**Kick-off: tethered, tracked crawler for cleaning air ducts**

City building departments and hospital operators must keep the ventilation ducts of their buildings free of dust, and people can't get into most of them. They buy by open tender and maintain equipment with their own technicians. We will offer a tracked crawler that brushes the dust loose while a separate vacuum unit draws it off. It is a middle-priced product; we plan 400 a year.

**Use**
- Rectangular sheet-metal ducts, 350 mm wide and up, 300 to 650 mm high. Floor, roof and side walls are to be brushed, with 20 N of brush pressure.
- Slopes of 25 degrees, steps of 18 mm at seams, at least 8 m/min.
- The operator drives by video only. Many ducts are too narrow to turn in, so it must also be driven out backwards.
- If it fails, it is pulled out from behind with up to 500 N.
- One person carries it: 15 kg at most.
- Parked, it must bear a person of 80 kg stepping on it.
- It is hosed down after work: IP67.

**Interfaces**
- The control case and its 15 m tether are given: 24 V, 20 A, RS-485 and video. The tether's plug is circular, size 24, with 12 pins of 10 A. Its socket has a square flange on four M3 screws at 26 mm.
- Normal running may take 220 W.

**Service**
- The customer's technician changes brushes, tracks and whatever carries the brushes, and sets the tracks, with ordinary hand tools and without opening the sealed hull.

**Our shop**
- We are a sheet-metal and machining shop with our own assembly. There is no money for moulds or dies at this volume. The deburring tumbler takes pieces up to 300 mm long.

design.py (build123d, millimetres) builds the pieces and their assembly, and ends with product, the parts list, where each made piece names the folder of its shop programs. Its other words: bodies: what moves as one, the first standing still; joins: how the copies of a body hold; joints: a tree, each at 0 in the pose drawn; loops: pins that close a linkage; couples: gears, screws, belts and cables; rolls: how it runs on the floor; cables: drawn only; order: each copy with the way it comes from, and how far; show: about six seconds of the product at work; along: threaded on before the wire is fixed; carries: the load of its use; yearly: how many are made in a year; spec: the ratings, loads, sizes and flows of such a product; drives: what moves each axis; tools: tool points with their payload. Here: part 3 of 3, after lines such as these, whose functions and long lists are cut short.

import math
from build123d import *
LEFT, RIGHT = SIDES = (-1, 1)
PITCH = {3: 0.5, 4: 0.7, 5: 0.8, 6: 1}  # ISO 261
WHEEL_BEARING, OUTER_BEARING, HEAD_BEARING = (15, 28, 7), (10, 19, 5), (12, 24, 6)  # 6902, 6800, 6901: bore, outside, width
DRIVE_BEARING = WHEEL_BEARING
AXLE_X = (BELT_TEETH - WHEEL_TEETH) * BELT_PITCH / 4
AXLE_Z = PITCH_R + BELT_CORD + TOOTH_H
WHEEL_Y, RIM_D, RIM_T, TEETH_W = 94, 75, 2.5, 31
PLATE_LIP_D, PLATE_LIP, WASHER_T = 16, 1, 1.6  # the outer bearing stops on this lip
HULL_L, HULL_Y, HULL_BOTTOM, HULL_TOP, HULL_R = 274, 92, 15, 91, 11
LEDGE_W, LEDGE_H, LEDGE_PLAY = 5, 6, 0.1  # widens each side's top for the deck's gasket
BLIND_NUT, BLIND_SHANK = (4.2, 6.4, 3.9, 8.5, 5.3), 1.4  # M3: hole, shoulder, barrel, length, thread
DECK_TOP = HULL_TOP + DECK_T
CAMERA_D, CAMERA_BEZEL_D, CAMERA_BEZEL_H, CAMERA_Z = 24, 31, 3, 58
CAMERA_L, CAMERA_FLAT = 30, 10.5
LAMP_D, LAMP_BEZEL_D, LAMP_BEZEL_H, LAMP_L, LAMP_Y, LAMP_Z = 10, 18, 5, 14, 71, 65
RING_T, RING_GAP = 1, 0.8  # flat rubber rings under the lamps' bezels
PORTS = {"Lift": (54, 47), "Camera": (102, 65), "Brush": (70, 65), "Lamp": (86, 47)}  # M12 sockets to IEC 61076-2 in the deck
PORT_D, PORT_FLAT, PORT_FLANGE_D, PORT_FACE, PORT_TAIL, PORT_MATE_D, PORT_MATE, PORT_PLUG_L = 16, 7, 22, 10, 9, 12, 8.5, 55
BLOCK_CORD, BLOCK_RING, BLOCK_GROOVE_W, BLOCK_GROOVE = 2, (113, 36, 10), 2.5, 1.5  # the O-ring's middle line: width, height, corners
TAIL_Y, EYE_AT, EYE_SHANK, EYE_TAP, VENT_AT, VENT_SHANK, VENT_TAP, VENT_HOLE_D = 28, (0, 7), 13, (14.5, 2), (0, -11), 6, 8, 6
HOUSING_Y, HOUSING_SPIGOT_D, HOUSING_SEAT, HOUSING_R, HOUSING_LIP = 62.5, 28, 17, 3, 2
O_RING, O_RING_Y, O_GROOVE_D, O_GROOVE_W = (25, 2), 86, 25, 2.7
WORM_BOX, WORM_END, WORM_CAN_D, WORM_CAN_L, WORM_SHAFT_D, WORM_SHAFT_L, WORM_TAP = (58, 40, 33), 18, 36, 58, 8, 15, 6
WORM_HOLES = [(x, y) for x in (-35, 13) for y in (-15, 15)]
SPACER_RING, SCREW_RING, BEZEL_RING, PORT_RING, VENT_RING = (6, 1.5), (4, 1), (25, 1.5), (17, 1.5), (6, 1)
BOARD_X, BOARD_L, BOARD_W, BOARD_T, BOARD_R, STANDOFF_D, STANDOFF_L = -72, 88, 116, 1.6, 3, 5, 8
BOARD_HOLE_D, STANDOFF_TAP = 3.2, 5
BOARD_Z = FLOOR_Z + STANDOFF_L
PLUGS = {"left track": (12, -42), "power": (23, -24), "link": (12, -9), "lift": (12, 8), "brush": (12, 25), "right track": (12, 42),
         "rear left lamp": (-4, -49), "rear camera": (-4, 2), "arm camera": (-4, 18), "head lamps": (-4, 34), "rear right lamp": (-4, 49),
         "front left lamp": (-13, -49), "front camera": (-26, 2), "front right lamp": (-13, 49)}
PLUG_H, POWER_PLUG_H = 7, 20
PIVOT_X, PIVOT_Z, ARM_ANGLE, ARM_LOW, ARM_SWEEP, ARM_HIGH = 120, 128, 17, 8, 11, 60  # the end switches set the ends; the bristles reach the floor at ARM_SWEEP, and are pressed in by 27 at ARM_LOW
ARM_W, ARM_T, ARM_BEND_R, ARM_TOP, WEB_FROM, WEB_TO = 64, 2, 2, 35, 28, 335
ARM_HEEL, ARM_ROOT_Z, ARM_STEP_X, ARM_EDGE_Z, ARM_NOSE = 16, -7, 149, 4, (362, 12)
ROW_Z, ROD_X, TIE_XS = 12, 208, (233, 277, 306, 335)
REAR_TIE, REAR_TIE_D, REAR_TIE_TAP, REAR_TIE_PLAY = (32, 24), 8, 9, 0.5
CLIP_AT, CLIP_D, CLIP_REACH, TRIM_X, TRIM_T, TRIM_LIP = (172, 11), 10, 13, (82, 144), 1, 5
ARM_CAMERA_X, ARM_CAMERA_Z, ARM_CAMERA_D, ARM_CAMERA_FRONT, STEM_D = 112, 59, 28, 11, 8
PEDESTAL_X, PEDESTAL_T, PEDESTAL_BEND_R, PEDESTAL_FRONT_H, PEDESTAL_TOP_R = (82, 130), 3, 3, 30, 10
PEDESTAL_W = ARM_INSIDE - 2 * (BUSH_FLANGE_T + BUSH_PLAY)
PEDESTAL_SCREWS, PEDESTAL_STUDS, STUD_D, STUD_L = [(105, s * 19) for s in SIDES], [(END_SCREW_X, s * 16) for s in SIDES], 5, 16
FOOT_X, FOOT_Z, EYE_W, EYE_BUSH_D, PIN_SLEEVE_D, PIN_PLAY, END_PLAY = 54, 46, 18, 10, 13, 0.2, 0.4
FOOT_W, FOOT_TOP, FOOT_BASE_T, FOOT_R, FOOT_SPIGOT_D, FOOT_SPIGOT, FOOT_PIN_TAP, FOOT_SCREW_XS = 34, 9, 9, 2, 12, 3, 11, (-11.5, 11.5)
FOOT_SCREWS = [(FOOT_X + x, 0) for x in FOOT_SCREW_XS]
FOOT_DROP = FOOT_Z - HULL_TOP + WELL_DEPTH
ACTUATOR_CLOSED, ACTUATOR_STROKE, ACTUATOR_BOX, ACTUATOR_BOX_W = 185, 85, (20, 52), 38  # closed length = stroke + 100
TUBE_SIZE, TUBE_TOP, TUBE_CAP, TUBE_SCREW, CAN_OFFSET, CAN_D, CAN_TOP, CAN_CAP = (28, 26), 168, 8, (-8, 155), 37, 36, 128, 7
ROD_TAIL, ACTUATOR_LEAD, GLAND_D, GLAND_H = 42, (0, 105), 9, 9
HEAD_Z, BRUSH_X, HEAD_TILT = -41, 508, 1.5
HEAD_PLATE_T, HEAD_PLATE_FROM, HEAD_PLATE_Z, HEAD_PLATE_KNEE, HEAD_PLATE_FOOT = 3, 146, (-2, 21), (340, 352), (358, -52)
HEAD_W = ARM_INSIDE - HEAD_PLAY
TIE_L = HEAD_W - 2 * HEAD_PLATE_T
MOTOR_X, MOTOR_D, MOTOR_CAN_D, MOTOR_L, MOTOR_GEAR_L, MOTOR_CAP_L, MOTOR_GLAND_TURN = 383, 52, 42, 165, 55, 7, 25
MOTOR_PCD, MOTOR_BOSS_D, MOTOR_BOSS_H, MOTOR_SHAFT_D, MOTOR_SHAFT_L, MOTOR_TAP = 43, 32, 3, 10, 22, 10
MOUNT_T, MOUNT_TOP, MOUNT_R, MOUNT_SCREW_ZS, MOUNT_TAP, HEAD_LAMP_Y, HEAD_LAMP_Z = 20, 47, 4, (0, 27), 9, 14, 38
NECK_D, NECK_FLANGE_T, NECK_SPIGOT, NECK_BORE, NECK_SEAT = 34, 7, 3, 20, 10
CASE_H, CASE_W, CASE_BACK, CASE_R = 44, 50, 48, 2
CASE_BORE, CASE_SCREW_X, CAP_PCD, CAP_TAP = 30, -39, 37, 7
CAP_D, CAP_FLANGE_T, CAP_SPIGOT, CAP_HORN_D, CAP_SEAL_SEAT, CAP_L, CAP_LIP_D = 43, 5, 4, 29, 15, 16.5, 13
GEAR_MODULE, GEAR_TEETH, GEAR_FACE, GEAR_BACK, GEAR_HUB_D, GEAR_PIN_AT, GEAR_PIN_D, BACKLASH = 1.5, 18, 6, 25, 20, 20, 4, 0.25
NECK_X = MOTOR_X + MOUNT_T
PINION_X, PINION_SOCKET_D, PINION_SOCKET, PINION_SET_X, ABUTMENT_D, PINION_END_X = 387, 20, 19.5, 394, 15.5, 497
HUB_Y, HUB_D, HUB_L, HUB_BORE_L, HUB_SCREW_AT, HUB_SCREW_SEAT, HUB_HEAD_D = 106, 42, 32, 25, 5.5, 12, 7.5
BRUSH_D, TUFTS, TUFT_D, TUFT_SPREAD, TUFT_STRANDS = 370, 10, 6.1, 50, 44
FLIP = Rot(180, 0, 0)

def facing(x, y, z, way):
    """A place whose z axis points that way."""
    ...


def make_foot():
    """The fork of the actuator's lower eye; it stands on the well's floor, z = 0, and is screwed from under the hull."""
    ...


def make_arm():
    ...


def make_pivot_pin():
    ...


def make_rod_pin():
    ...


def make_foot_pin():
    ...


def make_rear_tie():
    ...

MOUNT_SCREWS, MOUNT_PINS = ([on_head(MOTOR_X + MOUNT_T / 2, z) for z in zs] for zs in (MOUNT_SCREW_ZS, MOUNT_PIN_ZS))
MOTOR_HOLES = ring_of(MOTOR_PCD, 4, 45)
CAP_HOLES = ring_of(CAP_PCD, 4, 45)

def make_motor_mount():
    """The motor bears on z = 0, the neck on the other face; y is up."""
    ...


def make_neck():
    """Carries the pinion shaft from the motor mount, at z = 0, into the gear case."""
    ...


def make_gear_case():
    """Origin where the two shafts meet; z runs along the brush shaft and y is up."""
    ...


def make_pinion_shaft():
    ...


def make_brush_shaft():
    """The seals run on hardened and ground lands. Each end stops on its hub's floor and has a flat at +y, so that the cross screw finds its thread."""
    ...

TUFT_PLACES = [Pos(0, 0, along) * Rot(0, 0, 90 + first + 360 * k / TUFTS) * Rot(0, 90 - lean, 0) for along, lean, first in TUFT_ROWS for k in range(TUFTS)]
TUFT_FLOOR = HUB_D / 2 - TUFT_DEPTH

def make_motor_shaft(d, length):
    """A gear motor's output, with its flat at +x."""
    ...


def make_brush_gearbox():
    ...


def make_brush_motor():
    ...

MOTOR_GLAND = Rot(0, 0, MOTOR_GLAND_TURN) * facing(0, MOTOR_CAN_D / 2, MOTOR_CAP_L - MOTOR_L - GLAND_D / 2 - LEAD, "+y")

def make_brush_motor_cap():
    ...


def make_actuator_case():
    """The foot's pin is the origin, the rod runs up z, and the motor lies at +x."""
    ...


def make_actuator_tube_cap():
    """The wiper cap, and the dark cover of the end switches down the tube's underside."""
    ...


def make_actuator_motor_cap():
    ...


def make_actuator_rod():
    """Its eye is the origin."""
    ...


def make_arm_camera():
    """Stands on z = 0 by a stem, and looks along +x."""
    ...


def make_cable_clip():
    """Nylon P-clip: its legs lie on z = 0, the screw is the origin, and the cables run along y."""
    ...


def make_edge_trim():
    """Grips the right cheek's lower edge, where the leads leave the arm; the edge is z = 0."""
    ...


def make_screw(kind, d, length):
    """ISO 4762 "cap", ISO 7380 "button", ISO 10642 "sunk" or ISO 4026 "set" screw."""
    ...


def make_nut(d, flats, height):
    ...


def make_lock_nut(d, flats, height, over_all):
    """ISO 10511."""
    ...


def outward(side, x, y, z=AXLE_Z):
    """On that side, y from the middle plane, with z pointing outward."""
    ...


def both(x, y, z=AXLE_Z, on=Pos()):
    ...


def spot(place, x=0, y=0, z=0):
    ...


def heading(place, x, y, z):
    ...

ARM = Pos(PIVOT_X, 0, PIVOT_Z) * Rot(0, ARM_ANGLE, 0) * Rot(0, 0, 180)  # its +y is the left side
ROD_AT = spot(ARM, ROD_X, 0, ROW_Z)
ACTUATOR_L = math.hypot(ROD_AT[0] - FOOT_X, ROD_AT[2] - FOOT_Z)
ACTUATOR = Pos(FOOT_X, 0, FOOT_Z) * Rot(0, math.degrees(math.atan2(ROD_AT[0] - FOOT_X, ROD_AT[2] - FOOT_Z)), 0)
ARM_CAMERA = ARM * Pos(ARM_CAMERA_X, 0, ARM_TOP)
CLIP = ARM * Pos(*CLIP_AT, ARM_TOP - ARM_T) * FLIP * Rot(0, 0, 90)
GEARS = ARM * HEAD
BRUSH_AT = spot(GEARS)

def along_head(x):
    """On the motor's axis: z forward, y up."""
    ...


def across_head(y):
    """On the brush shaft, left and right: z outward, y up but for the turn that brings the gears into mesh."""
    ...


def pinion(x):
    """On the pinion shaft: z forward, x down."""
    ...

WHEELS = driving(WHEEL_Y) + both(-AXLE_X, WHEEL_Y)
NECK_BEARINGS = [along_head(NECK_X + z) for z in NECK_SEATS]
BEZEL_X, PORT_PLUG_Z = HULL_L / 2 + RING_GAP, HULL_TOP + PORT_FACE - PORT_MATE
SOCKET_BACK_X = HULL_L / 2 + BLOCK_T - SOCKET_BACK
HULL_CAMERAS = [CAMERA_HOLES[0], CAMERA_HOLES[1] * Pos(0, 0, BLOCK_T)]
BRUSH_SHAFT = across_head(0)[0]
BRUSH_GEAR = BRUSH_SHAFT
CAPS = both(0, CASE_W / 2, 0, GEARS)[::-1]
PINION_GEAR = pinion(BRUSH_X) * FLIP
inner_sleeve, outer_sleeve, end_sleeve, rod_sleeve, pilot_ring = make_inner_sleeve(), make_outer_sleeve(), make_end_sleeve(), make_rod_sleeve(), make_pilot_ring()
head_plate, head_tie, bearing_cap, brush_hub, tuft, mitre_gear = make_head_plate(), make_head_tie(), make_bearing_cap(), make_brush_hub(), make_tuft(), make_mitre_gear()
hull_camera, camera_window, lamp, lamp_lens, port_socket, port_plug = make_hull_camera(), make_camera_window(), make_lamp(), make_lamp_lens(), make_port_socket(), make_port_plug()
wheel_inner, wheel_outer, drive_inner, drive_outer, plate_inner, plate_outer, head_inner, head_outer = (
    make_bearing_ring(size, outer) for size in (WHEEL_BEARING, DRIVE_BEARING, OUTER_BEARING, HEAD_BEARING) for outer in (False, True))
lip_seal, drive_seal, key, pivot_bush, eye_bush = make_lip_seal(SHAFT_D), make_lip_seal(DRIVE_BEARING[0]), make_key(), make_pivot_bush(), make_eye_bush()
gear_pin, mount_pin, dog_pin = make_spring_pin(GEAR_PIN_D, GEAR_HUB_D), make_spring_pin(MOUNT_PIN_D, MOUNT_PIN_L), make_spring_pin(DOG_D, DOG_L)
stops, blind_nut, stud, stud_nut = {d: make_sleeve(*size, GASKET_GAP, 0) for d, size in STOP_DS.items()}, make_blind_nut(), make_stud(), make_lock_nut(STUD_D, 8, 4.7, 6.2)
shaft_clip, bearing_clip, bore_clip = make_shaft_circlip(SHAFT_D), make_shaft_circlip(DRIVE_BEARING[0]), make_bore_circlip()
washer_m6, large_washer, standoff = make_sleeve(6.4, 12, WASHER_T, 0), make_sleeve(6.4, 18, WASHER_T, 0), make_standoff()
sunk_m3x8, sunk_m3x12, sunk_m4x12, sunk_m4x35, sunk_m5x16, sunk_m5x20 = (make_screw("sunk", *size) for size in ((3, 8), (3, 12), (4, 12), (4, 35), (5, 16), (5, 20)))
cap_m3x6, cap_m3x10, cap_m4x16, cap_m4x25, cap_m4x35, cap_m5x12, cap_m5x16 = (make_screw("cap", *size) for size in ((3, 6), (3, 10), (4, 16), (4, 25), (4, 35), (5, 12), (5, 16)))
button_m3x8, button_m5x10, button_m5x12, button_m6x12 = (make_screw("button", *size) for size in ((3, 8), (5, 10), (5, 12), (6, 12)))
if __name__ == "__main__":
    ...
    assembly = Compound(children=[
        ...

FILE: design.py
        *[Pos(x, y, DECK_TOP + PEDESTAL_T) * stud_nut for x, y in PEDESTAL_STUDS],  # Pedestal nut
        *[place * pivot_bush for place in both(PIVOT_X, PEDESTAL_W / 2, PIVOT_Z)],  # Pivot bush
        ARM * make_arm(),  # Arm-1
        facing(PIVOT_X, 0, PIVOT_Z, "+y") * make_pivot_pin(),  # Pivot pin-1
        *[place * washer_m6 for place in both(PIVOT_X, ARM_W / 2, PIVOT_Z)],  # Pivot washer
        *[place * button_m6x12 for place in both(PIVOT_X, ARM_W / 2 + WASHER_T, PIVOT_Z)],  # Pivot screw
        ARM * facing(REAR_TIE[0], 0, REAR_TIE[1], "+y") * make_rear_tie(),  # Rear tie-1
        *[place * button_m3x8 for place in both(REAR_TIE[0], ARM_W / 2, REAR_TIE[1], ARM)[::-1]],  # Rear tie screw
        ACTUATOR * make_actuator_case(),  # Actuator case-1
        ACTUATOR * make_actuator_tube_cap(),  # Actuator tube cap-1
        ACTUATOR * make_actuator_motor_cap(),  # Actuator motor cap-1
        ACTUATOR * Pos(0, 0, ACTUATOR_L) * make_actuator_rod(),  # Actuator rod-1
        *[facing(*at, "+y") * eye_bush for at in ((FOOT_X, 0, FOOT_Z), ROD_AT)],  # Actuator eye bush
        facing(FOOT_X, 0, FOOT_Z, "+y") * make_foot_pin(),  # Foot pin-1
        Pos(FOOT_X, 0, FOOT_Z - FOOT_DROP) * make_foot(),  # Foot-1
        *[place * button_m5x10 for place in both(FOOT_X, FOOT_W / 2, FOOT_Z)],  # Foot pin screw
        *[facing(x, y, HULL_BOTTOM, "-z") * sunk_m5x20 for x, y in FOOT_SCREWS],  # Foot bolt
        facing(*ROD_AT, "+y") * make_rod_pin(),  # Rod pin-1
        *[place * rod_sleeve for place in both(ROD_AT[0], (EYE_W + END_PLAY) / 2, ROD_AT[2])],  # Rod sleeve
        *[place * button_m5x10 for place in both(ROD_AT[0], ARM_W / 2, ROD_AT[2])],  # Pin screw
        ARM_CAMERA * make_arm_camera(),  # Arm camera-1
        ARM_CAMERA * facing(ARM_CAMERA_FRONT - 2, 0, ARM_CAMERA_Z - ARM_TOP, "+x") * camera_window,  # Arm camera window-1
        ARM_CAMERA * Pos(0, 0, -ARM_T) * FLIP * make_nut(STEM_D, 13, 4),  # Stem nut-1
        CLIP * make_cable_clip(),  # Cable clip-1
        ARM * Pos(*CLIP_AT, ARM_TOP) * make_screw("button", 4, 10),  # Clip screw-1
        CLIP * Pos(0, 0, 2.4) * make_lock_nut(4, 7, 3.2, 5),  # Clip nut-1
        ARM * Pos(0, (ARM_T - ARM_W) / 2, ARM_ROOT_Z) * make_edge_trim(),  # Edge trim-1

        *[ARM * facing(0, -side * (TIE_L + HEAD_PLATE_T) / 2, 0, "-y") * head_plate for side in SIDES],  # Head plate
        *[ARM * facing(x, 0, ROW_Z, "+y") * head_tie for x in TIE_XS],  # Head tie
        *[ARM * outward(-side, x, ARM_W / 2, ROW_Z) * button_m5x12 for side in SIDES for x in TIE_XS],  # Tie screw
        along_head(MOTOR_X) * make_motor_mount(),  # Motor mount-1
        *[ARM * outward(-side, x, HEAD_W / 2, z) * button_m5x10 for side in SIDES for x, z in MOUNT_SCREWS],  # Mount screw
        *[ARM * outward(-side, x, HEAD_W / 2, z) * mount_pin for side in SIDES for x, z in MOUNT_PINS],  # Mount pin
        along_head(MOTOR_X) * make_brush_gearbox(),  # Brush gearbox-1
        along_head(MOTOR_X) * make_brush_motor(),  # Brush motor-1
        along_head(MOTOR_X) * make_brush_motor_cap(),  # Brush motor cap-1
        pinion(MOTOR_X) * make_motor_shaft(MOTOR_SHAFT_D, MOTOR_SHAFT_L),  # Brush motor shaft-1
        along_head(NECK_X) * make_neck(),  # Neck-1
        *[along_head(NECK_X + NECK_FLANGE_T) * Pos(x, y) * cap_m4x35 for x, y in MOTOR_HOLES],  # Brush motor screw
        pinion(PINION_X) * make_pinion_shaft(),  # Pinion shaft-1
        pinion(PINION_SET_X) * facing(MOTOR_SHAFT_D / 2 + 5, 0, 0, "+x") * make_screw("set", 5, 6),  # Pinion set screw-1
        pinion(PINION_SET_X) * facing(TIE_L / 2, 0, 0, "+x") * make_screw("set", 6, 8),  # Mount plug-1
        *[place * head_inner for place in NECK_BEARINGS + CAPS],  # Head bearing inner ring
        *[place * head_outer for place in NECK_BEARINGS + CAPS],  # Head bearing outer ring
        *[place * mitre_gear for place in (PINION_GEAR, BRUSH_GEAR)],  # Mitre gear
        *[place * facing(GEAR_HUB_D / 2, 0, GEAR_PIN_AT, "+x") * gear_pin for place in (PINION_GEAR, BRUSH_GEAR)],  # Gear pin
        GEARS * facing(0, 0, 0, "-y") * make_gear_case(),  # Gear case-1
        *[GEARS * facing(CASE_SCREW_X, 0, up * CASE_H / 2, way) * sunk_m4x12 for up, way in ((1, "+z"), (-1, "-z"))],  # Case screw
        *[place * bearing_cap for place in CAPS],  # Bearing cap
        *[place * FLIP * lip_seal for place in across_head(CASE_W / 2 + CAP_SEAL_SEAT)],  # Lip seal
        *[place * Pos(x, y, CAP_FLANGE_T) * cap_m3x10 for place in CAPS for x, y in CAP_HOLES],  # Cap screw
        BRUSH_SHAFT * make_brush_shaft(),  # Brush shaft-1
        BRUSH_SHAFT * Pos(0, 0, -GEAR_BACK) * shaft_clip,  # Shaft circlip-5
        *[place * brush_hub for place in across_head(HUB_Y)],  # Brush hub
        *[place * facing(HUB_SCREW_SEAT, 0, HUB_SCREW_AT, "+x") * cap_m4x25 for place in across_head(HUB_Y)],  # Hub screw
        *[hub * place * Pos(0, 0, TUFT_FLOOR) * tuft for hub in across_head(HUB_Y) for place in TUFT_PLACES],  # Tuft
    ])


def copies(name, *numbers):
    return [f"{name}-{n}" for n in numbers]


def run_of(name, first, last):
    return copies(name, *range(first, last + 1))


def made(folder, material, finish):
    return {"folder": folder, "material": material, "finish": finish}


def unit(name, material, finish, grams, *threads):
    return {"bought": name, "material": material, "finish": finish, "grams": grams, **({"threads": list(threads)} if threads else {})}


def thread(male, d, pitch, start, end, at=(0, 0)):
    return {"male": male, "d": d, "pitch": pitch, "from": [*at, start], "to": [*at, end]}


def bright(name):
    return {"bought": name, "finish": "stainless steel"}


def sealed_bearing(name, number, size, grams):
    bought = "sealed stainless ball bearing {}-2RS, {} x {} x {}".format(number, *size)
    return {f"{name} bearing {ring} ring": unit(bought, "stainless steel 440C", "stainless steel", g) for ring, g in zip(("inner", "outer"), grams)}


def port(name, kind, outlet="cable 3 to 6.5 mm"):
    return {f"{name} socket": unit(f"circular connector M12 {kind}, panel, rear mount, flatted thread, potted wires 0.5 m, IP67", "brass", "nickel", 20,
                                   thread(True, PORT_D, 1.5, 0, PORT_FACE), thread(False, PORT_MATE_D, 1, PORT_FACE, PORT_FACE - PORT_MATE - 0.5)),
            f"{name} plug": unit(f"circular cable plug M12 {kind}, straight, {outlet}, IP67", "PA66 and brass", "black plastic", 23, thread(True, PORT_MATE_D, 1, 0, PORT_MATE))}


SHEET, BAR, STAINLESS, STEEL, ACETAL = "aluminium 5052-H32", "aluminium 6061-T6", "stainless steel 303", "steel DC01", "acetal (POM)"
PIN_STEEL = "stainless steel 420"  # bright bar, bought quenched and tempered to a yield of 600 MPa
WHEEL_STEEL = "free-cutting steel 11SMnPb30"  # the drive wheels bear the keys, and hold the tail down

MILD_STEEL, STAINLESS_SHEET = "mild steel S235", "stainless steel 304"
FOAM = "foam"  # closed-cell EPDM, self-adhesive on one side
BLACK, YELLOW = "#2b2b30 paint", "#ffd000 paint"
WORM = "worm gear motor 24 V 30 W with 36 mm motor, 70:1, 42 rpm, 3.5 N m, 58 x 40, shaft 8 mm"
PLANETARY = "sealed planetary gear motor, gearbox 52 mm, motor 42 mm, 24 V 60 W, 35:1, 129 rpm, 4 N m, IP67, with shaft seal and cable gland"
LINEAR = f"electric linear actuator 24 V, 750 N, 10 mm/s, stroke {ACTUATOR_STROKE}, closed {ACTUATOR_CLOSED}, IP67, with end switches and cable gland"
CAMERA = "sealed panel camera 12 V 1.5 W, wide angle, infrared, M24 x 1.5 with a flat"
STEM_CAMERA = "sealed stem camera 12 V 1.5 W, wide angle, 28 mm, M8 x 1"
LAMP = "sealed LED lamp 12 V 1.5 W, 18 mm bezel, M10 x 1"
CLOSED_NUT = unit("closed-end self-clinching nut M3, stainless", "stainless steel", "stainless steel", 0.8, thread(False, 3, PITCH[3], BLIND_SHANK, BLIND_SHANK - BLIND_NUT[4]))

# Screws go in with medium threadlocker, the head's spigots and the clinched parts with sealant, and the lip seals packed with grease; the pull eye's collar is faced to seat upright
PIECES = {
    "Hull shell": made("hull_shell", SHEET, BLACK), "Left hull side": made("hull_side_left", SHEET, BLACK), "Right hull side": made("hull_side_right", SHEET, BLACK),
    "Deck": made("deck", SHEET, BLACK), "Deck gasket": made("deck_gasket", FOAM, "black rubber"),
    "Actuator well": made("well", BAR, "black anodised aluminium"), "Well gasket": made("well_gasket", FOAM, "black rubber"),
    "Floor gasket": made("floor_gasket", FOAM, "black rubber"), "Foot": made("foot", BAR, "black anodised aluminium"),
    "Tail block": made("tail_block", MILD_STEEL, "zinc steel"), "Controller board": made("controller_board", "FR4", "green plastic"),
    "Drive housing": made("drive_housing", BAR, "aluminium"), "Pilot ring": made("pilot_ring", BAR, "aluminium"), "Drive shaft": made("drive_shaft", PIN_STEEL, "stainless steel"),
    "Drive wheel": made("drive_wheel", WHEEL_STEEL, "zinc steel"), "Idler wheel": made("idler_wheel", BAR, "aluminium"), "Wheel flange": made("wheel_flange", SHEET, "aluminium"),
    "Idler axle": made("idler_axle", STAINLESS, "stainless steel"), "Belt adjuster": made("belt_adjuster", STAINLESS_SHEET, "stainless steel"),
    "Inner sleeve": made("inner_sleeve", BAR, "aluminium"), "Outer sleeve": made("outer_sleeve", BAR, "aluminium"), "End sleeve": made("end_sleeve", BAR, "aluminium"),
    "Plate spacer": made("plate_spacer", BAR, "aluminium"), "Belt slide": made("belt_slide", ACETAL, "black plastic"),
    "Left side plate": made("side_plate_left", SHEET, YELLOW), "Right side plate": made("side_plate_right", SHEET, YELLOW),
    "Pedestal": made("pedestal", STEEL, YELLOW), "Arm": made("arm", STEEL, YELLOW), "Rear tie": made("rear_tie", BAR, "aluminium"),
    "Pivot pin": made("pivot_pin", PIN_STEEL, "stainless steel"), "Rod pin": made("rod_pin", PIN_STEEL, "stainless steel"), "Foot pin": made("foot_pin", PIN_STEEL, "stainless steel"),
    "Rod sleeve": made("rod_sleeve", ACETAL, "black plastic"),
    "Head plate": made("head_plate", SHEET, YELLOW), "Head tie": made("head_tie", BAR, "aluminium"), "Motor mount": made("motor_mount", BAR, YELLOW),
    "Neck": made("neck", BAR, YELLOW), "Gear case": made("gear_case", BAR, YELLOW), "Bearing cap": made("bearing_cap", BAR, "aluminium"),
    "Pinion shaft": made("pinion_shaft", STAINLESS, "stainless steel"), "Brush shaft": made("brush_shaft", PIN_STEEL, "stainless steel"),
    "Brush hub": made("brush_hub", ACETAL, "white plastic"),

    "Tuft": {**unit("nylon bristle tuft, 0.6 mm filaments folded round a wire anchor, for a 6 mm hole", "PA6", "#141416 plastic", 5), "flexible": True},
    "Track belt": {**unit("double-sided timing belt HTD 624-8M, 30 wide, 78 teeth", "rubber", "black rubber", 135), "flexible": True},
    "Track gearbox": unit(WORM, "zinc alloy", "zinc alloy", 260, *[thread(False, 4, 0.7, 0, -WORM_TAP, at) for at in WORM_HOLES]),
    "Track motor": unit(WORM, "steel", "nickel", 250), "Track motor shaft": unit(WORM, "steel", "steel", 9),
    "Brush gearbox": unit(PLANETARY, "steel", "black paint", 480, *[thread(False, 4, 0.7, 0, -MOTOR_TAP, at) for at in MOTOR_HOLES]),
    "Brush motor": unit(PLANETARY, "steel", "black paint", 520), "Brush motor cap": unit(PLANETARY, "zinc steel", "#e0b020 paint", 30), "Brush motor shaft": unit(PLANETARY, "steel", "steel", 18),
    "Actuator case": unit(LINEAR, "aluminium and zinc", "aluminium", 680), "Actuator rod": unit(LINEAR, "stainless steel", "chrome", 150),
    "Actuator tube cap": unit(LINEAR, "PA6", "black plastic", 10), "Actuator motor cap": unit(LINEAR, "PA6", "black plastic", 8),
    "Actuator eye bush": unit(LINEAR, "sintered bronze", "bronze", 3.5),
    "Mitre gear": unit("straight mitre bevel gear, module 1.5, 18 teeth, bore 12, hardened", "steel C45", "blackened steel", 25),
    "Hull camera": unit(CAMERA, "aluminium", "black anodised aluminium", 36, thread(True, CAMERA_D, 1.5, 0, -CAMERA_L)), "Hull camera window": unit(CAMERA, "glass", "#1c2026 glass", 2),
    "Arm camera": unit(STEM_CAMERA, "aluminium", "black anodised aluminium", 25, thread(True, STEM_D, 1, 0, -8)), "Arm camera window": unit(STEM_CAMERA, "glass", "#1c2026 glass", 2),
    "Lamp": unit(LAMP, "aluminium", "black anodised aluminium", 8, thread(True, LAMP_D, 1, 0, -LAMP_L)), "Lamp lens": unit(LAMP, "PC", "#f6f2b8 plastic", 0.5),
    "Tether socket": unit("sealed circular socket with square flange, size 24, 12 pins, 10 A a pin, IP68, potted at the back", "zinc alloy", "nickel", 45),
    "Vent": unit("screw-in membrane vent M6, IP68, stainless", "stainless steel", "stainless steel", 4, thread(True, 6, PITCH[6], 0, -VENT_SHANK)),
    **port("Lift", "L, 4 pins, 63 V, 16 A"), **port("Camera", "B, 5 pins, 60 V, 4 A"), **port("Brush", "T, 4 pins, 63 V, 12 A"),  # each has its own coding
    **port("Lamp", "A, 4 pins, 250 V, 4 A", "outlet for two cables of 3 mm"),
    "Lamp seal": unit(f"flat sealing washer 10 x 17 x {RING_T}, EPDM", "rubber EPDM", "black rubber", 0.2),
    "Block O-ring": unit(f"O-ring 87 x {BLOCK_CORD}, NBR 70", "rubber NBR", "black rubber", 1.1),
    "Nose nut": CLOSED_NUT, "Tail nut": CLOSED_NUT,
    "Standoff": unit("tapped weld stud ISO 13918 IT, M3, 5 x 8, AlMg3", "aluminium 5754", "aluminium", 0.4, thread(False, 3, PITCH[3], STANDOFF_L, STANDOFF_L - STANDOFF_TAP)),
    "Deck stop ring": unit("aluminium round spacer M3 x 2, plain, outside 6", "aluminium", "aluminium", 0.1),
    "Pedestal stop ring": unit("stainless round spacer M4 x 2, plain, outside 7", "stainless steel", "stainless steel", 0.4),
    "Floor stop ring": unit("stainless round spacer M5 x 2, plain, outside 8", "stainless steel", "stainless steel", 0.5),
    "Pull eye": unit("eye bolt M6, 75 kg, stainless A2", "stainless steel", "stainless steel", 45, thread(True, 6, PITCH[6], 0, -EYE_SHANK)),
    "Camera nut": unit("panel nut M24 x 1.5", "brass", "nickel", 6, thread(False, CAMERA_D, 1.5, 0, 4)),
    "Lamp nut": unit("panel nut M10 x 1", "brass", "nickel", 2, thread(False, LAMP_D, 1, 0, 3)),
    "Deck socket nut": unit("panel nut M16 x 1.5", "brass", "nickel", 2.8, thread(False, PORT_D, 1.5, 0, 3)),
    "Cable clip": {**unit("nylon P-clip 10 mm, 10 wide, M4, black", "PA6", "black plastic", 1), "flexible": True},
    "Edge trim": {**unit("clip-on edge trim for 2 mm sheet, cut to length", "TPE", "black rubber", 1), "flexible": True},
    "Lip seal": unit("rotary shaft seal 12 x 22 x 7, type AS, nbr", "rubber", "black rubber", 4),
    "Drive seal": unit("rotary shaft seal 15 x 22 x 7, type AS, nbr, stainless spring", "rubber", "black rubber", 3),  # its spring side faces the water
    "Bearing circlip": unit("shaft circlip DIN 471 15 x 1, groove 14.3 x 1.1, stainless", "stainless spring steel", "stainless steel", 0.7),
    "Shaft circlip": unit("shaft circlip DIN 471 12 x 1, groove 11.5 x 1.1, stainless", "stainless spring steel", "stainless steel", 0.5),
    "Bore circlip": unit("bore circlip DIN 472 28 x 1.2, groove 29.4 x 1.3, stainless", "stainless spring steel", "stainless steel", 1.8),
    "Wheel key": unit("parallel key DIN6885 A 4 x 4 x 20, steel C45", "steel C45", "bright steel", 2.4),
    "Gear pin": unit("slotted spring pin ISO 8752 4 x 20, heavy duty, 11.24 kN", "spring steel", "oiled spring steel", 1.2),
    "Mount pin": unit("slotted spring pin ISO 8752 3 x 8, stainless", "stainless spring steel", "stainless steel", 0.3),
    "Axle pin": unit("slotted spring pin ISO 8752 2 x 8, stainless", "stainless spring steel", "stainless steel", 0.1),
    "Pivot bush": unit("flanged composite bush 10 x 12 x 7, flange 18", "mild steel strip with sintered bronze and PTFE lining", "tin-plated steel", 2.8),
    "Axle washer": unit("large washer ISO 7093 M6", "stainless steel", "stainless steel", 2.8),
    **sealed_bearing("Wheel", 6902, WHEEL_BEARING, (6, 10)), **sealed_bearing("Drive", 6902, DRIVE_BEARING, (6, 10)), **sealed_bearing("Plate", 6800, OUTER_BEARING, (2, 3.5)),
    "Head bearing inner ring": {"bought": "BEARING 6901"}, "Head bearing outer ring": {"bought": "BEARING 6901"},
    **{name: {"bought": "ORING {}x{}".format(*size)} for name, size in (("Housing O-ring", O_RING), ("Spacer O-ring", SPACER_RING), ("Screw O-ring", SCREW_RING), ("Vent O-ring", VENT_RING),
                                                                        ("Camera seal", BEZEL_RING), ("Socket seal", BEZEL_RING), ("Deck socket seal", PORT_RING))},
    "Shaft washer": bright("ISO7089 M6"),
    "Pivot washer": {"bought": "ISO7089 M6", "finish": "blackened steel"}, "Pivot screw": {"bought": "ISO7380 M6x12", "finish": "blackened steel"},
    "Stem nut": bright("ISO4035 M8x1"), "Clip nut": bright("ISO10511 M4"),
    "Pedestal bolt": bright("ISO4762 M4x16"), "Pedestal stud": bright("STUD M5x16"), "Pedestal nut": bright("ISO7040 M5"),
    "Foot bolt": bright("ISO10642 M5x20"), "Foot pin screw": bright("ISO7380 M5x10"),
    "Deck screw": bright("ISO10642 M3x12"), "Flange screw": bright("ISO10642 M3x8"), "Case screw": bright("ISO10642 M4x12"),
    "Track motor screw": bright("ISO10642 M4x35"), "Plate screw": bright("ISO10642 M5x16"),
    "Board screw": bright("ISO4762 M3x6"), "Cap screw": bright("ISO4762 M3x10"), "Hub screw": bright("ISO4762 M4x25"), "Brush motor screw": bright("ISO4762 M4x35"),
    "Spacer screw": bright("ISO4762 M5x16"), "Block screw": bright("ISO4762 M5x12"), "Socket screw": bright("ISO4762 M3x10"),
    "Rear tie screw": bright("ISO7380 M3x8"), "Clip screw": bright("ISO7380 M4x10"), "Pin screw": bright("ISO7380 M5x10"), "Mount screw": bright("ISO7380 M5x10"),
    "Tie screw": bright("ISO7380 M5x12"), "Axle screw": bright("ISO7380 M6x12"),
    "Drive set screw": bright("ISO4026 M5x5"), "Pinion set screw": bright("ISO4026 M5x6"), "Mount plug": bright("ISO4026 M6x8"),
}


def drive_body(n):
    """All that turns with drive wheel n: 1 on the left, 2 on the right."""
    singles = ("Track motor shaft", "Drive shaft", "Drive bearing inner ring", "Bearing circlip", "Wheel key", "Drive wheel", "Wheel flange", "Plate bearing inner ring", "Shaft washer", "Axle washer", "Axle screw")
    return [f"{name}-{n}" for name in singles] + copies("Drive set screw", n, n + 2) + copies("Shaft circlip", n, n + 2) + run_of("Flange screw", 3 * n - 2, 3 * n)


def idler_body(n):
    return [f"Idler wheel-{n}", f"Outer sleeve-{n}", f"Wheel flange-{n + 2}", f"Bore circlip-{n + 2}", *copies("Wheel bearing outer ring", 2 * n - 1, 2 * n), *run_of("Flange screw", 3 * n + 4, 3 * n + 6)]


ALL_TUFTS = 2 * len(TUFT_PLACES)
BODIES = {
    "hull": ["Hull shell-1"],
    "left drive": drive_body(1), "right drive": drive_body(2), "left idler": idler_body(1), "right idler": idler_body(2),
    "arm": [*[f"{name}-1" for name in ("Arm", "Pivot pin", "Rear tie", "Rod pin", "Arm camera", "Arm camera window", "Stem nut", "Cable clip", "Clip screw", "Clip nut", "Edge trim",
                                       "Motor mount", "Mount plug", "Brush gearbox", "Brush motor", "Brush motor cap", "Neck", "Gear case")],
            *[c for name in ("Pivot washer", "Pivot screw", "Rear tie screw", "Rod sleeve", "Head plate", "Case screw", "Bearing cap", "Lip seal") for c in copies(name, 1, 2)],
            *[c for name in ("Head tie", "Mount screw", "Mount pin", "Brush motor screw", "Head bearing outer ring") for c in run_of(name, 1, 4)],
            *run_of("Tie screw", 1, 8), *run_of("Cap screw", 1, 8), *copies("Pin screw", 1, 2), *copies("Lamp", 5, 6), *copies("Lamp lens", 5, 6)],
    "actuator": ["Actuator case-1", "Actuator tube cap-1", "Actuator motor cap-1", "Actuator eye bush-1"],
    "rod": ["Actuator rod-1", "Actuator eye bush-2"],
    "pinion": ["Brush motor shaft-1", "Pinion shaft-1", "Pinion set screw-1", "Mitre gear-1", "Gear pin-1", *copies("Head bearing inner ring", 1, 2)],
    "brushes": ["Brush shaft-1", "Mitre gear-2", "Gear pin-2", "Shaft circlip-5", *copies("Head bearing inner ring", 3, 4), *copies("Brush hub", 1, 2), *copies("Hub screw", 1, 2), *run_of("Tuft", 1, ALL_TUFTS)],
}

UP, DOWN, FORE, AFT, ACROSS = [0, 0, 1], [0, 0, -1], [-1, 0, 0], [1, 0, 0], [0, 1, 0]
OVER, UNDER = heading(ARM, 0, 0, 1), heading(ARM, 0, 0, -1)
AHEAD, ASTERN, HEAD_OVER, HEAD_UNDER = (heading(GEARS, *way) for way in ((1, 0, 0), (-1, 0, 0), (0, 0, 1), (0, 0, -1)))


def put(what, way=None, travel=30):
    return {"put": [what] if isinstance(what, str) else what, **({"from": way, "travel": travel} if way else {})}


def lead(what, *moves):
    return {"put": [what] if isinstance(what, str) else what, "path": list(moves)}


def by_hatch(what, end, side=0):
    """Down through the open top, under that side's ledge, and on to the nose (-1) or the tail (1)."""
    return lead(what, [-end * 40, 0, 0], *[[0, -side * 2 * LEDGE_W, 0]] * abs(side), [0, 0, 70])


def group(name, *steps):
    return {"group": name, "steps": list(steps)}


def rings(name, n):
    return [f"{name} bearing inner ring-{n}", f"{name} bearing outer ring-{n}"]


def inside_steps(n, side):
    """Spacers and drive housing of one side."""
    out, inward = [0, side, 0], [0, -side, 0]
    return [
        put(copies("Spacer O-ring", 2 * n - 1, 2 * n), out, 10), put(copies("Plate spacer", 2 * n - 1, 2 * n), out), put(copies("Spacer screw", 2 * n - 1, 2 * n), inward),
        group(f"shaft {n}", put(f"Drive shaft-{n}"), put(f"Drive set screw-{n + 2}", heading(WHEELS[n - 1], 0, 1, 0), 10), put(rings("Drive", n), out, 70), put(f"Bearing circlip-{n}", out, 60)),
        group(f"housing {n}", put(f"Drive housing-{n}"), put(f"Housing O-ring-{n}", out, 15), put(f"Drive seal-{n}", inward, 40), put(f"@shaft {n}", inward, 85), put(f"Bore circlip-{n}", inward, 20),
              put(f"Pilot ring-{n}", inward, 10)),
        lead(f"@housing {n}", [0, -side * 62, 0], [-20, 0, 0], [0, 0, 90]),
    ]


def track_steps(n, side):
    """Gear motor, wheels, belt and side plate of one side."""
    out, plate = [0, side, 0], SIDE_PLATES[n - 1]
    return [
        lead([f"Track gearbox-{n}", f"Track motor-{n}", f"Track motor shaft-{n}"], [0, -side * 17, 0], [-20, 0, 0], [0, 0, 90]),
        put(run_of("Screw O-ring", 4 * n - 3, 4 * n), out, 10), put(run_of("Track motor screw", 4 * n - 3, 4 * n), out, 45), put(f"Drive set screw-{n}", UP, 60),
        put(f"Shaft circlip-{n}", out, 50), put(f"Wheel key-{n}", UP), put(f"Drive wheel-{n}", out, 50), put(f"Shaft circlip-{n + 2}", out, 15),
        group(f"idler {n}", put(f"Idler wheel-{n}"), put(rings("Wheel", 2 * n - 1), out, 40), put([f"Outer sleeve-{n}", f"Inner sleeve-{n}"], out), put(rings("Wheel", 2 * n), out, 15), put(f"Bore circlip-{n + 2}", out, 10)),
        group(f"axle {n}", put(f"Idler axle-{n}"), put(f"Axle pin-{n}", out, 10)), put(f"@axle {n}", out, 10),
        put(f"@idler {n}", out, 50), put(f"End sleeve-{n}", out, 15), put(f"Belt slide-{n}", out, 45), put(f"Track belt-{n}", out, 45),
        put(copies("Wheel flange", n, n + 2), out, 15), put(run_of("Flange screw", 3 * n - 2, 3 * n) + run_of("Flange screw", 3 * n + 4, 3 * n + 6), out, 15),
        group(f"plate {n}", put(plate), put(rings("Plate", n), [0, -side, 0], 10)), put(f"@plate {n}", out, 15),
        put(copies("Plate screw", 2 * n - 1, 2 * n), out), put(f"Shaft washer-{n}", out, 10), put([f"Axle washer-{n}", f"Belt adjuster-{n}"], out, 10), put(copies("Axle screw", n, n + 2), out),
    ]


def pair(name, each=1, travel=20):
    """The left copies from the left, then the right ones from the right."""
    return [put(run_of(name, k * each + 1, (k + 1) * each), [0, side, 0], travel) for k, side in enumerate(SIDES)]


def brush_steps(n, hub):
    tufts = [put(f"Tuft-{(n - 1) * len(TUFT_PLACES) + k + 1}", heading(hub * place, 0, 0, 1), 12) for k, place in enumerate(TUFT_PLACES)]
    return [group(f"brush {n}", put(f"Brush hub-{n}"), *tufts), put(f"@brush {n}", heading(hub, 0, 0, 1), 40), put(f"Hub screw-{n}", heading(hub, 1, 0, 0), BRUSH_D / 2)]


def cap_steps(n, side):
    inward, out = [0, -side, 0], [0, side, 0]
    return [group(f"cap {n}", put(f"Bearing cap-{n}"), put(f"Lip seal-{n}", inward, 25), put(rings("Head", n + 2), inward, 15)),
            put(f"@cap {n}", out, 120), put(run_of("Cap screw", 4 * n - 3, 4 * n), out, 15)]


SIDE_PLATES = ["Left side plate-1", "Right side plate-1"]
PORT_PLUGS = [f"{name} plug-1" for name in PORTS]

# The deck's four leads are plugged into the board before the deck goes down; arm and head then plug in from outside.
ORDER = [
    put("Hull shell-1"), put("Left hull side-1", [0, -1, 0]), put("Right hull side-1", ACROSS), put(run_of("Standoff", 1, 4), UP, 80),
    *[lead(copies(name, 1, 2), [0, 0, -6], [-end * 40, 0, 0], [0, 0, 70]) for name, end in (("Nose nut", -1), ("Tail nut", 1))],
    group("tail", put("Tail block-1"), put("Block O-ring-1", FORE, 10), group("vent", put("Vent-1"), put("Vent O-ring-1", FORE, 10)), put("@vent", AFT, 10), put("Pull eye-1", AFT, 20),
          group("socket", put("Tether socket-1"), put("Socket seal-1", FORE, 20)), put("@socket", AFT, 20), put(run_of("Socket screw", 1, 4), AFT, 20)),
    put("@tail", AFT), by_hatch(run_of("Block screw", 1, 4), 1),
    *[step for n, end in enumerate(SIDES, 1) for step in (
        group(f"camera {n}", put([f"Hull camera-{n}", f"Hull camera window-{n}"]), put(f"Camera seal-{n}", [-end, 0, 0], 35)), put(f"@camera {n}", [end, 0, 0], 35), by_hatch(f"Camera nut-{n}", end),
        put(copies("Lamp seal", 2 * n - 1, 2 * n), [end, 0, 0]),
        *[put([f"Lamp-{k}", f"Lamp lens-{k}"], [end, 0, 0]) for k in (2 * n - 1, 2 * n)], by_hatch(f"Lamp nut-{2 * n - 1}", end, LEFT), by_hatch(f"Lamp nut-{2 * n}", end, RIGHT))],
    *inside_steps(1, LEFT), *inside_steps(2, RIGHT), *track_steps(1, LEFT), *track_steps(2, RIGHT),
    lead("Controller board-1", [0, 0, 3], [12, 0, 0], [0, 0, 90]), put(run_of("Board screw", 1, 4), UP, 10),
    *[group(f"{name} port", put(f"{name} socket-1"), put(f"Deck socket seal-{n}", UP, 15)) for n, name in enumerate(PORTS, 1)],
    group("well", put("Actuator well-1"), put("Floor gasket-1", DOWN, 10), put(copies("Floor stop ring", 1, 2), DOWN, 10)),
    group("deck", put("Deck-1"), put(copies("Pedestal stud", 1, 2), DOWN, 20), *[put(f"@{name} port", DOWN, 15) for name in PORTS], put(run_of("Deck socket nut", 1, 4), UP, 10),
          put(["Deck gasket-1", "Well gasket-1"], DOWN, 10), put(run_of("Deck stop ring", 1, 4) + copies("Pedestal stop ring", 1, 2), DOWN, 10), put("@well", DOWN, 20),
          put(run_of("Deck screw", 11, 14), UP, 15),
          group("pedestal", put("Pedestal-1"), *pair("Pivot bush")), put("@pedestal", UP), put(copies("Pedestal bolt", 1, 2), UP, 50), put(copies("Pedestal nut", 1, 2), UP, 50)),
    put("@deck", UP, 90), put(run_of("Deck screw", 1, 10), UP, 15),
    group("actuator", put("Foot-1"), put(BODIES["actuator"] + BODIES["rod"], UP, 30), put("Foot pin-1", ACROSS, 40), *pair("Foot pin screw")),
    put("@actuator", UP, 120), put(copies("Foot bolt", 1, 2), DOWN, 22),
    group("arm", put("Arm-1"), put("Rear tie-1", UNDER, 50), *pair("Rear tie screw"), put(["Arm camera-1", "Arm camera window-1"], OVER), put("Stem nut-1", UNDER, 40),
          put("Clip screw-1", OVER), put("Cable clip-1", UNDER, 40), put("Clip nut-1", UNDER, 40), put("Edge trim-1", UNDER, 10)),
    put("@arm", OVER, 70), put("Pivot pin-1", ACROSS, 70), *pair("Pivot washer"), *pair("Pivot screw"),
    put(copies("Rod sleeve", 1, 2), UNDER, 20), put("Rod pin-1", ACROSS, 70), *pair("Pin screw"),
    group("neck", put("Neck-1"), put(rings("Head", 1), ASTERN), put(rings("Head", 2), AHEAD), put("Pinion shaft-1", ASTERN, 110), put("Mitre gear-1", AHEAD), put("Gear pin-1", HEAD_UNDER)),
    group("brush shaft", put("Brush shaft-1"), put("Mitre gear-2", [0, -1, 0], 130), put("Gear pin-2", heading(BRUSH_GEAR, 1, 0, 0)), put("Shaft circlip-5", ACROSS, 115)),
    group("head", put("Motor mount-1"), put(["Brush gearbox-1", "Brush motor-1", "Brush motor cap-1", "Brush motor shaft-1"], ASTERN), put("@neck", AHEAD),
          put(run_of("Brush motor screw", 1, 4), AHEAD, 40), put("Pinion set screw-1", HEAD_UNDER), put("Mount plug-1", HEAD_UNDER), *[put([f"Lamp-{k}", f"Lamp lens-{k}"], AHEAD) for k in (5, 6)],
          put("Head plate-1", [0, -1, 0]), put(run_of("Head tie", 1, 4), ACROSS), put("Head plate-2", ACROSS), *pair("Mount pin", each=2), *pair("Mount screw", each=2),
          put("Gear case-1", AHEAD, 50), put("Case screw-1", HEAD_OVER), put("Case screw-2", HEAD_UNDER), put("@brush shaft", [0, -1, 0], 170), *cap_steps(1, LEFT), *cap_steps(2, RIGHT)),
    lead("@head", [28 * v for v in UNDER], [230 * v for v in AHEAD]), *pair("Tie screw", each=4), put(PORT_PLUGS, UP, 15),
    *[step for n, hub in enumerate(across_head(HUB_Y), 1) for step in brush_steps(n, hub)],
]


def on_hull(x, y, z, way=FORE):
    return ["hull", [x, y, z], way]


def on(body, place, x, y, z, way):
    return [body, spot(place, x, y, z), heading(place, *way)]


def into_plug(name, bend, way=FORE, height=PLUG_H):
    """The last quarter turn of a lead, down into its socket on the board."""
    x, y, z = BOARD_X + PLUGS[name][0], PLUGS[name][1], BOARD_Z + BOARD_T + height
    return [on_hull(x - way[0] * bend, y - way[1] * bend, z + bend, way), on_hull(x, y, z, DOWN)]


def into_port(name, shift=0):
    """The end of a free loop, down into its plug on the deck."""
    x, y = PORTS[name]
    return on_hull(x, y + shift, PORT_PLUG_Z + PORT_PLUG_L, DOWN)


def service_loop(port, plug, d, lane, z, reach):
    """Down from a deck socket, forward along y = lane at height z, round a half turn that starts at x = reach, and back down into its plug."""
    (x, y), top, drop, turn = PORTS[port], HULL_TOP - PORT_TAIL, 3 * d + 1, (lane - PLUGS[plug][1]) / 2
    bend = min(4 * d, BOARD_X + PLUGS[plug][0] - reach)
    above = (BOARD_X + PLUGS[plug][0], PLUGS[plug][1], z - bend)
    return cable(d, on_hull(x, y, top, DOWN), on_hull(x - drop, y, top - drop), on_hull(x - drop - 24, lane, top - drop), on_hull(0, lane, z), on_hull(reach, lane, z),
                 on_hull(reach - turn, lane - turn, z, [0, -1, 0]), on_hull(reach, lane - 2 * turn, z, AFT), on_hull(above[0] - bend, above[1], z, AFT), on_hull(*above, DOWN), into_plug(plug, bend)[1])


def under_cheek(x, d, bend):
    """Down the inside of the right cheek, and out beneath its edge trim."""
    z = ARM_ROOT_Z - TRIM_T - d / 2 - 1.5
    return [on("arm", ARM, x + bend, -24, z + 0.8 * bend, (-0.6, 0, -0.8)), on("arm", ARM, x, -ARM_W / 2 - 2, z - 1, (-0.6, -0.8, -0.1))]


def in_clip(y, z):
    return on("arm", CLIP, CLIP_REACH + y, 0, CLIP_D / 2 + 1.2 + z, (0, 1, 0))


def head_lamp_lead(side):
    y, back = -side * HEAD_LAMP_Y, (-1, 0, 0)
    return [on("arm", GEARS, NECK_X - LAMP_L - BRUSH_X, y, HEAD_LAMP_Z, back), on("arm", ARM, TIE_XS[1], y, 1, back), on("arm", ARM, 255, y * 0.7, ROW_Z, (-0.6, side * 0.2, 0.8)),
            on("arm", ARM, ROD_X, -side * 1.7, 27, back), in_clip(side * 1.6, 2.8), on("arm", ARM, 152, -12 - side * 1.6, 17 - side * 2, (-0.6, -0.6, -0.6)), *under_cheek(128 + side * 3, 3, 14),
            on_hull(40, 58 + side * 2, 190, [0.9, 0, 0.3]), into_port("Lamp", side * 1.6)]


def cable(d, *points):
    return {"d": d, "finish": "black rubber", "through": list(points)}


# The control case, with its mains supply, 16 A breaker and latching stop button, is left out: the button cuts the 24 V of the tether, and so all four drives.
# 24 V, 20 A: from the tether socket (two pins of 10 A a pole) by the power lead, 2 x 2.5 mm2, to the board's XT60 plug. It runs at 9.3 A, and at 15.3 A with every drive at its limit.
# The four H-bridges, DRV8245 of 40 milliohms, lie behind a 20 A blade fuse in a holder; they limit their own current and the breaker trips first, so it is no service part.
# The converters have their own resettable 1.85 A fuse, so video and link outlast a fault in a drive.
# 12 V, 2 A: the board's step-down converter, for three cameras and six lamps. 5 V, 1 A: a second one, for controller and RS-485 link. Both take up to 36 V.
# Track motors, 1.9 A and 3.5 A at the limit: a bridge each, by their leads of 2 x 0.75 mm2. The worms hold the slope; no brake, no encoder.
# Lift actuator, 1.5 A and 1.6 A (820 N) at the limit: a bridge, by its lead and the lift socket. Its own two end switches cut its motor.
# The controller reads the lift's and the brush's current, and stops the lift when either rises as the brushes meet the duct.
# Once the arm goes up, it turns the brush the other way until the arm is down at the floor again.
# Brush motor, 3.3 A and 6 A at the limit: a bridge, by 2 x 1.5 mm2 through the brush socket and the arm's clip.
# Cameras: 12 V from the board, and video back through it and the link lead to the tether socket; the arm's comes by the camera socket.
# Lamps: 12 V, dimmed by one MOSFET; the two on the head come through the clip to the lamp socket.
# The lead of each deck socket has a service loop over the board: with the deck and its well lifted clear of the hull, some 100 mm are still slack.
# The actuator's lead stands in a free loop of 170 mm from its gland to the lift plug, and bends on 4.5 diameters or more over the whole lift.
CABLES = [
    cable(7, on_hull(SOCKET_BACK_X, -TAIL_Y - 4, CAMERA_Z + 2), on_hull(105, -38, 67), on_hull(20, -46, 68), *into_plug("power", 23, [-0.8, 0.6, 0], POWER_PLUG_H)),
    cable(5, on_hull(SOCKET_BACK_X, 4 - TAIL_Y, CAMERA_Z), on_hull(105, -29, 64), on_hull(-14, -29, 62), on_hull(-44, -14, 57, [-0.8, 0.45, -0.35]), into_plug("link", 18)[1]),
    *[cable(4, on_hull(AXLE_X + WORM_END - WORM_BOX[0] - WORM_CAN_L, side * (HOUSING_Y - WORM_BOX[2] / 2), AXLE_Z + 12), *into_plug(f"{name} track", 16))
      for name, side in (("left", LEFT), ("right", RIGHT))],
    cable(3, on("hull", HULL_CAMERAS[0], 0, 0, -CAMERA_L, DOWN), on_hull(BOARD_X + PLUGS["front camera"][0], 2, CAMERA_Z - 9, DOWN), into_plug("front camera", 9)[1]),
    cable(3, on("hull", HULL_CAMERAS[1], 0, 0, -CAMERA_L, DOWN), on_hull(108, 27, 62), on_hull(-14, 28, 60), on_hull(-46, 2, 58, [-0.9, -0.3, 0]), into_plug("rear camera", 22)[1]),
    *[lead for name, side in (("left", LEFT), ("right", RIGHT)) for lead in (
        cable(3, on_hull(LAMP_L - BEZEL_X, side * LAMP_Y, LAMP_Z, AFT), on_hull(-102, side * 62, 56, [0.7, -side * 0.5, -0.5]), into_plug(f"front {name} lamp", 20, AFT)[1]),
        cable(3, on_hull(BEZEL_X - LAMP_L, side * LAMP_Y, LAMP_Z), on_hull(96, side * 79, 63), on_hull(0, side * 79, 63), *into_plug(f"rear {name} lamp", 20)))],
    service_loop("Lift", "lift", 3, 47, 71, -100), service_loop("Camera", "arm camera", 3, 73, 80, -92), service_loop("Brush", "brush", 5.5, 65, 65, -95), service_loop("Lamp", "head lamps", 3, 56, 75, -112),
    cable(4, on("actuator", ACTUATOR, ACTUATOR_LEAD[0], TUBE_SIZE[1] / 2 + GLAND_H, ACTUATOR_LEAD[1], ACROSS), on_hull(0, 65, 157, [-0.2, 0.7, 0.7]),
          on_hull(30, 83, 186, [0.9, -0.3, 0.2]), into_port("Lift")),
    cable(3, on("arm", ARM_CAMERA, 0, -STEM_D / 2, -8, (0, -1, -0.1)), on("arm", ARM, 110, -22, 16, (-0.2, -0.3, -1)), *under_cheek(92, 3, 12), on_hull(52, 68, 148, [0.5, 0.8, 0.3]),
          on_hull(84, 80, 176, [0.9, -0.3, 0.1]), into_port("Camera")),
    *[cable(3, *head_lamp_lead(side)) for side in SIDES],
    cable(5.5, on("arm", along_head(MOTOR_X) * MOTOR_GLAND, 0, 0, GLAND_H, UP), on("arm", ARM, 220, -17, 11, (-0.1, 0, 1)), on("arm", ARM, 202, -12, 28, (-1, 0.3, 0)), in_clip(0, -1.6),
          on("arm", ARM, 144, -21, 22, (-0.7, -0.4, -0.6)), *under_cheek(108, 5.5, 20), on_hull(24, 76, 158, [0.1, 0.5, 0.8]), on_hull(48, 78, 182, [0.9, -0.4, 0]), into_port("Brush")),
]

product = {
    "name": "Tracked duct cleaning crawler",
    "yearly": 400,
    "pieces": PIECES,
    "bodies": BODIES,
    "joins": [
        *[["Hull shell-1", f"{side} hull side-1", "weld"] for side in ("Left", "Right")],  # TIG from outside, round the ledges' ends too, dressed flush
        *[[c, "Hull shell-1", "weld"] for c in run_of("Standoff", 1, 4)],
        *[[c, sheet, "press"] for name, sheet in (("Nose nut", "Hull shell-1"), ("Tail nut", "Hull shell-1"), ("Pedestal stud", "Deck-1")) for c in copies(name, 1, 2)],  # clinched: the sheet flows into their grooves
        *[[c, "Motor mount-1", "press"] for c in run_of("Mount pin", 1, 4)],
        *[[f"{name} gasket-1", piece, "glue"] for name, piece in (("Deck", "Deck-1"), ("Well", "Deck-1"), ("Floor", "Actuator well-1"))],  # by their adhesive side, so that they stay on what is lifted off
        ["Edge trim-1", "Arm-1", "clamp"],
        *[[c, "Pedestal-1", "press"] for c in copies("Pivot bush", 1, 2)],
        *[join for n in (1, 2) for join in (
            [f"Drive seal-{n}", f"Drive housing-{n}", "press"], [f"Lip seal-{n}", f"Bearing cap-{n}", "press"], [f"Plate bearing outer ring-{n}", SIDE_PLATES[n - 1], "press"],
            [f"Axle pin-{n}", f"Idler axle-{n}", "press"],
            [f"Gear pin-{n}", f"Mitre gear-{n}", "press"], [f"Bore circlip-{n}", f"Drive housing-{n}", "snap"], [f"Bore circlip-{n + 2}", f"Idler wheel-{n}", "snap"],
            *[[c, f"Drive shaft-{n}", "snap"] for c in copies("Shaft circlip", n, n + 2) + copies("Bearing circlip", n)])],
        ["Shaft circlip-5", "Brush shaft-1", "snap"],
        *[[f"Hull camera window-{n}", f"Hull camera-{n}", "glue"] for n in (1, 2)],  # bonded by the camera's maker
        *[[f"Tuft-{k + 1}", f"Brush hub-{k // len(TUFT_PLACES) + 1}", "press"] for k in range(ALL_TUFTS)],  # driven in, and held by the wire anchor
    ],
    "joints": [
        *[{"name": f"{name} {part}", "type": "hinge", "on": "hull", "moves": f"{name} {body}", "at": [x, side * WHEEL_Y, AXLE_Z], "axis": [0, -1, 0]}
          for name, side in (("left", LEFT), ("right", RIGHT)) for part, body, x in (("track", "drive", AXLE_X), ("idler", "idler", -AXLE_X))],
        {"name": "lift", "type": "hinge", "on": "hull", "moves": "arm", "at": [PIVOT_X, 0, PIVOT_Z], "axis": ACROSS, "range": [ARM_LOW - ARM_ANGLE, ARM_HIGH - ARM_ANGLE]},
        {"name": "actuator swing", "type": "hinge", "on": "hull", "moves": "actuator", "at": [FOOT_X, 0, FOOT_Z], "axis": ACROSS},
        {"name": "stroke", "type": "slide", "on": "actuator", "moves": "rod", "at": ROD_AT, "axis": heading(ACTUATOR, 0, 0, 1)},
        {"name": "brush", "type": "hinge", "on": "arm", "moves": "brushes", "at": BRUSH_AT, "axis": ACROSS},
        {"name": "pinion", "type": "hinge", "on": "arm", "moves": "pinion", "at": BRUSH_AT, "axis": AHEAD},
    ],
    "loops": [{"between": ["rod", "arm"], "at": ROD_AT, "axis": ACROSS}],
    "couples": [
        *[{"follows": f"{name} idler", "drive": f"{name} track", "between": [f"Idler wheel-{n}", f"Drive wheel-{n}"], "belt": f"Track belt-{n}"} for n, name in ((1, "left"), (2, "right"))],
        {"follows": "pinion", "drive": "brush", "ratio": -1, "between": ["Mitre gear-1", "Mitre gear-2"]},
    ],
    "drives": [
        *[{"joint": f"{name} track", "by": [f"Track gearbox-{n}", f"Track motor shaft-{n}"], "rated": 3.5, "peak": 6, "speed": 252, "brake": True} for n, name in ((1, "left"), (2, "right"))],
        {"joint": "lift", "by": ["Actuator case-1", "Actuator rod-1"], "rated": 55, "peak": 60, "speed": 5.5, "brake": True},
        {"joint": "brush", "by": ["Brush gearbox-1", "Brush motor shaft-1"], "rated": 3.7, "peak": 6.5, "speed": 771},
    ],
    "rolls": {"along": FORE, "wheels": [["left track", "Drive wheel-1"], ["right track", "Drive wheel-2"], ["left idler", "Idler wheel-1"], ["right idler", "Idler wheel-2"]], "driven_by": "left track"},
    "tools": [{"on": "Brush shaft-1", "at": BRUSH_AT, "payload_kg": 2}],
    "carries": [{"on": ["Deck-1"], "newtons": 785}],  # 80 kg, at a standstill
    "cables": CABLES,
    "order": ORDER,
    "show": [
        {"light": True, "seconds": 0.3},
        {"move": {"lift": ARM_SWEEP - ARM_ANGLE, "brush": 360}, "seconds": 1},
        {"move": {"left track": 360, "right track": 360, "brush": 1440}, "seconds": 1.5, "steady": True},
        {"move": {"lift": ARM_HIGH - ARM_ANGLE, "brush": 2880}, "seconds": 2},
        {"move": {"left track": 0, "right track": 0, "lift": 0, "brush": 4320}, "seconds": 2},
    ],
    "spec": {"grams": 12300, "volts": 24, "watts": 220, "ip": 67},
}
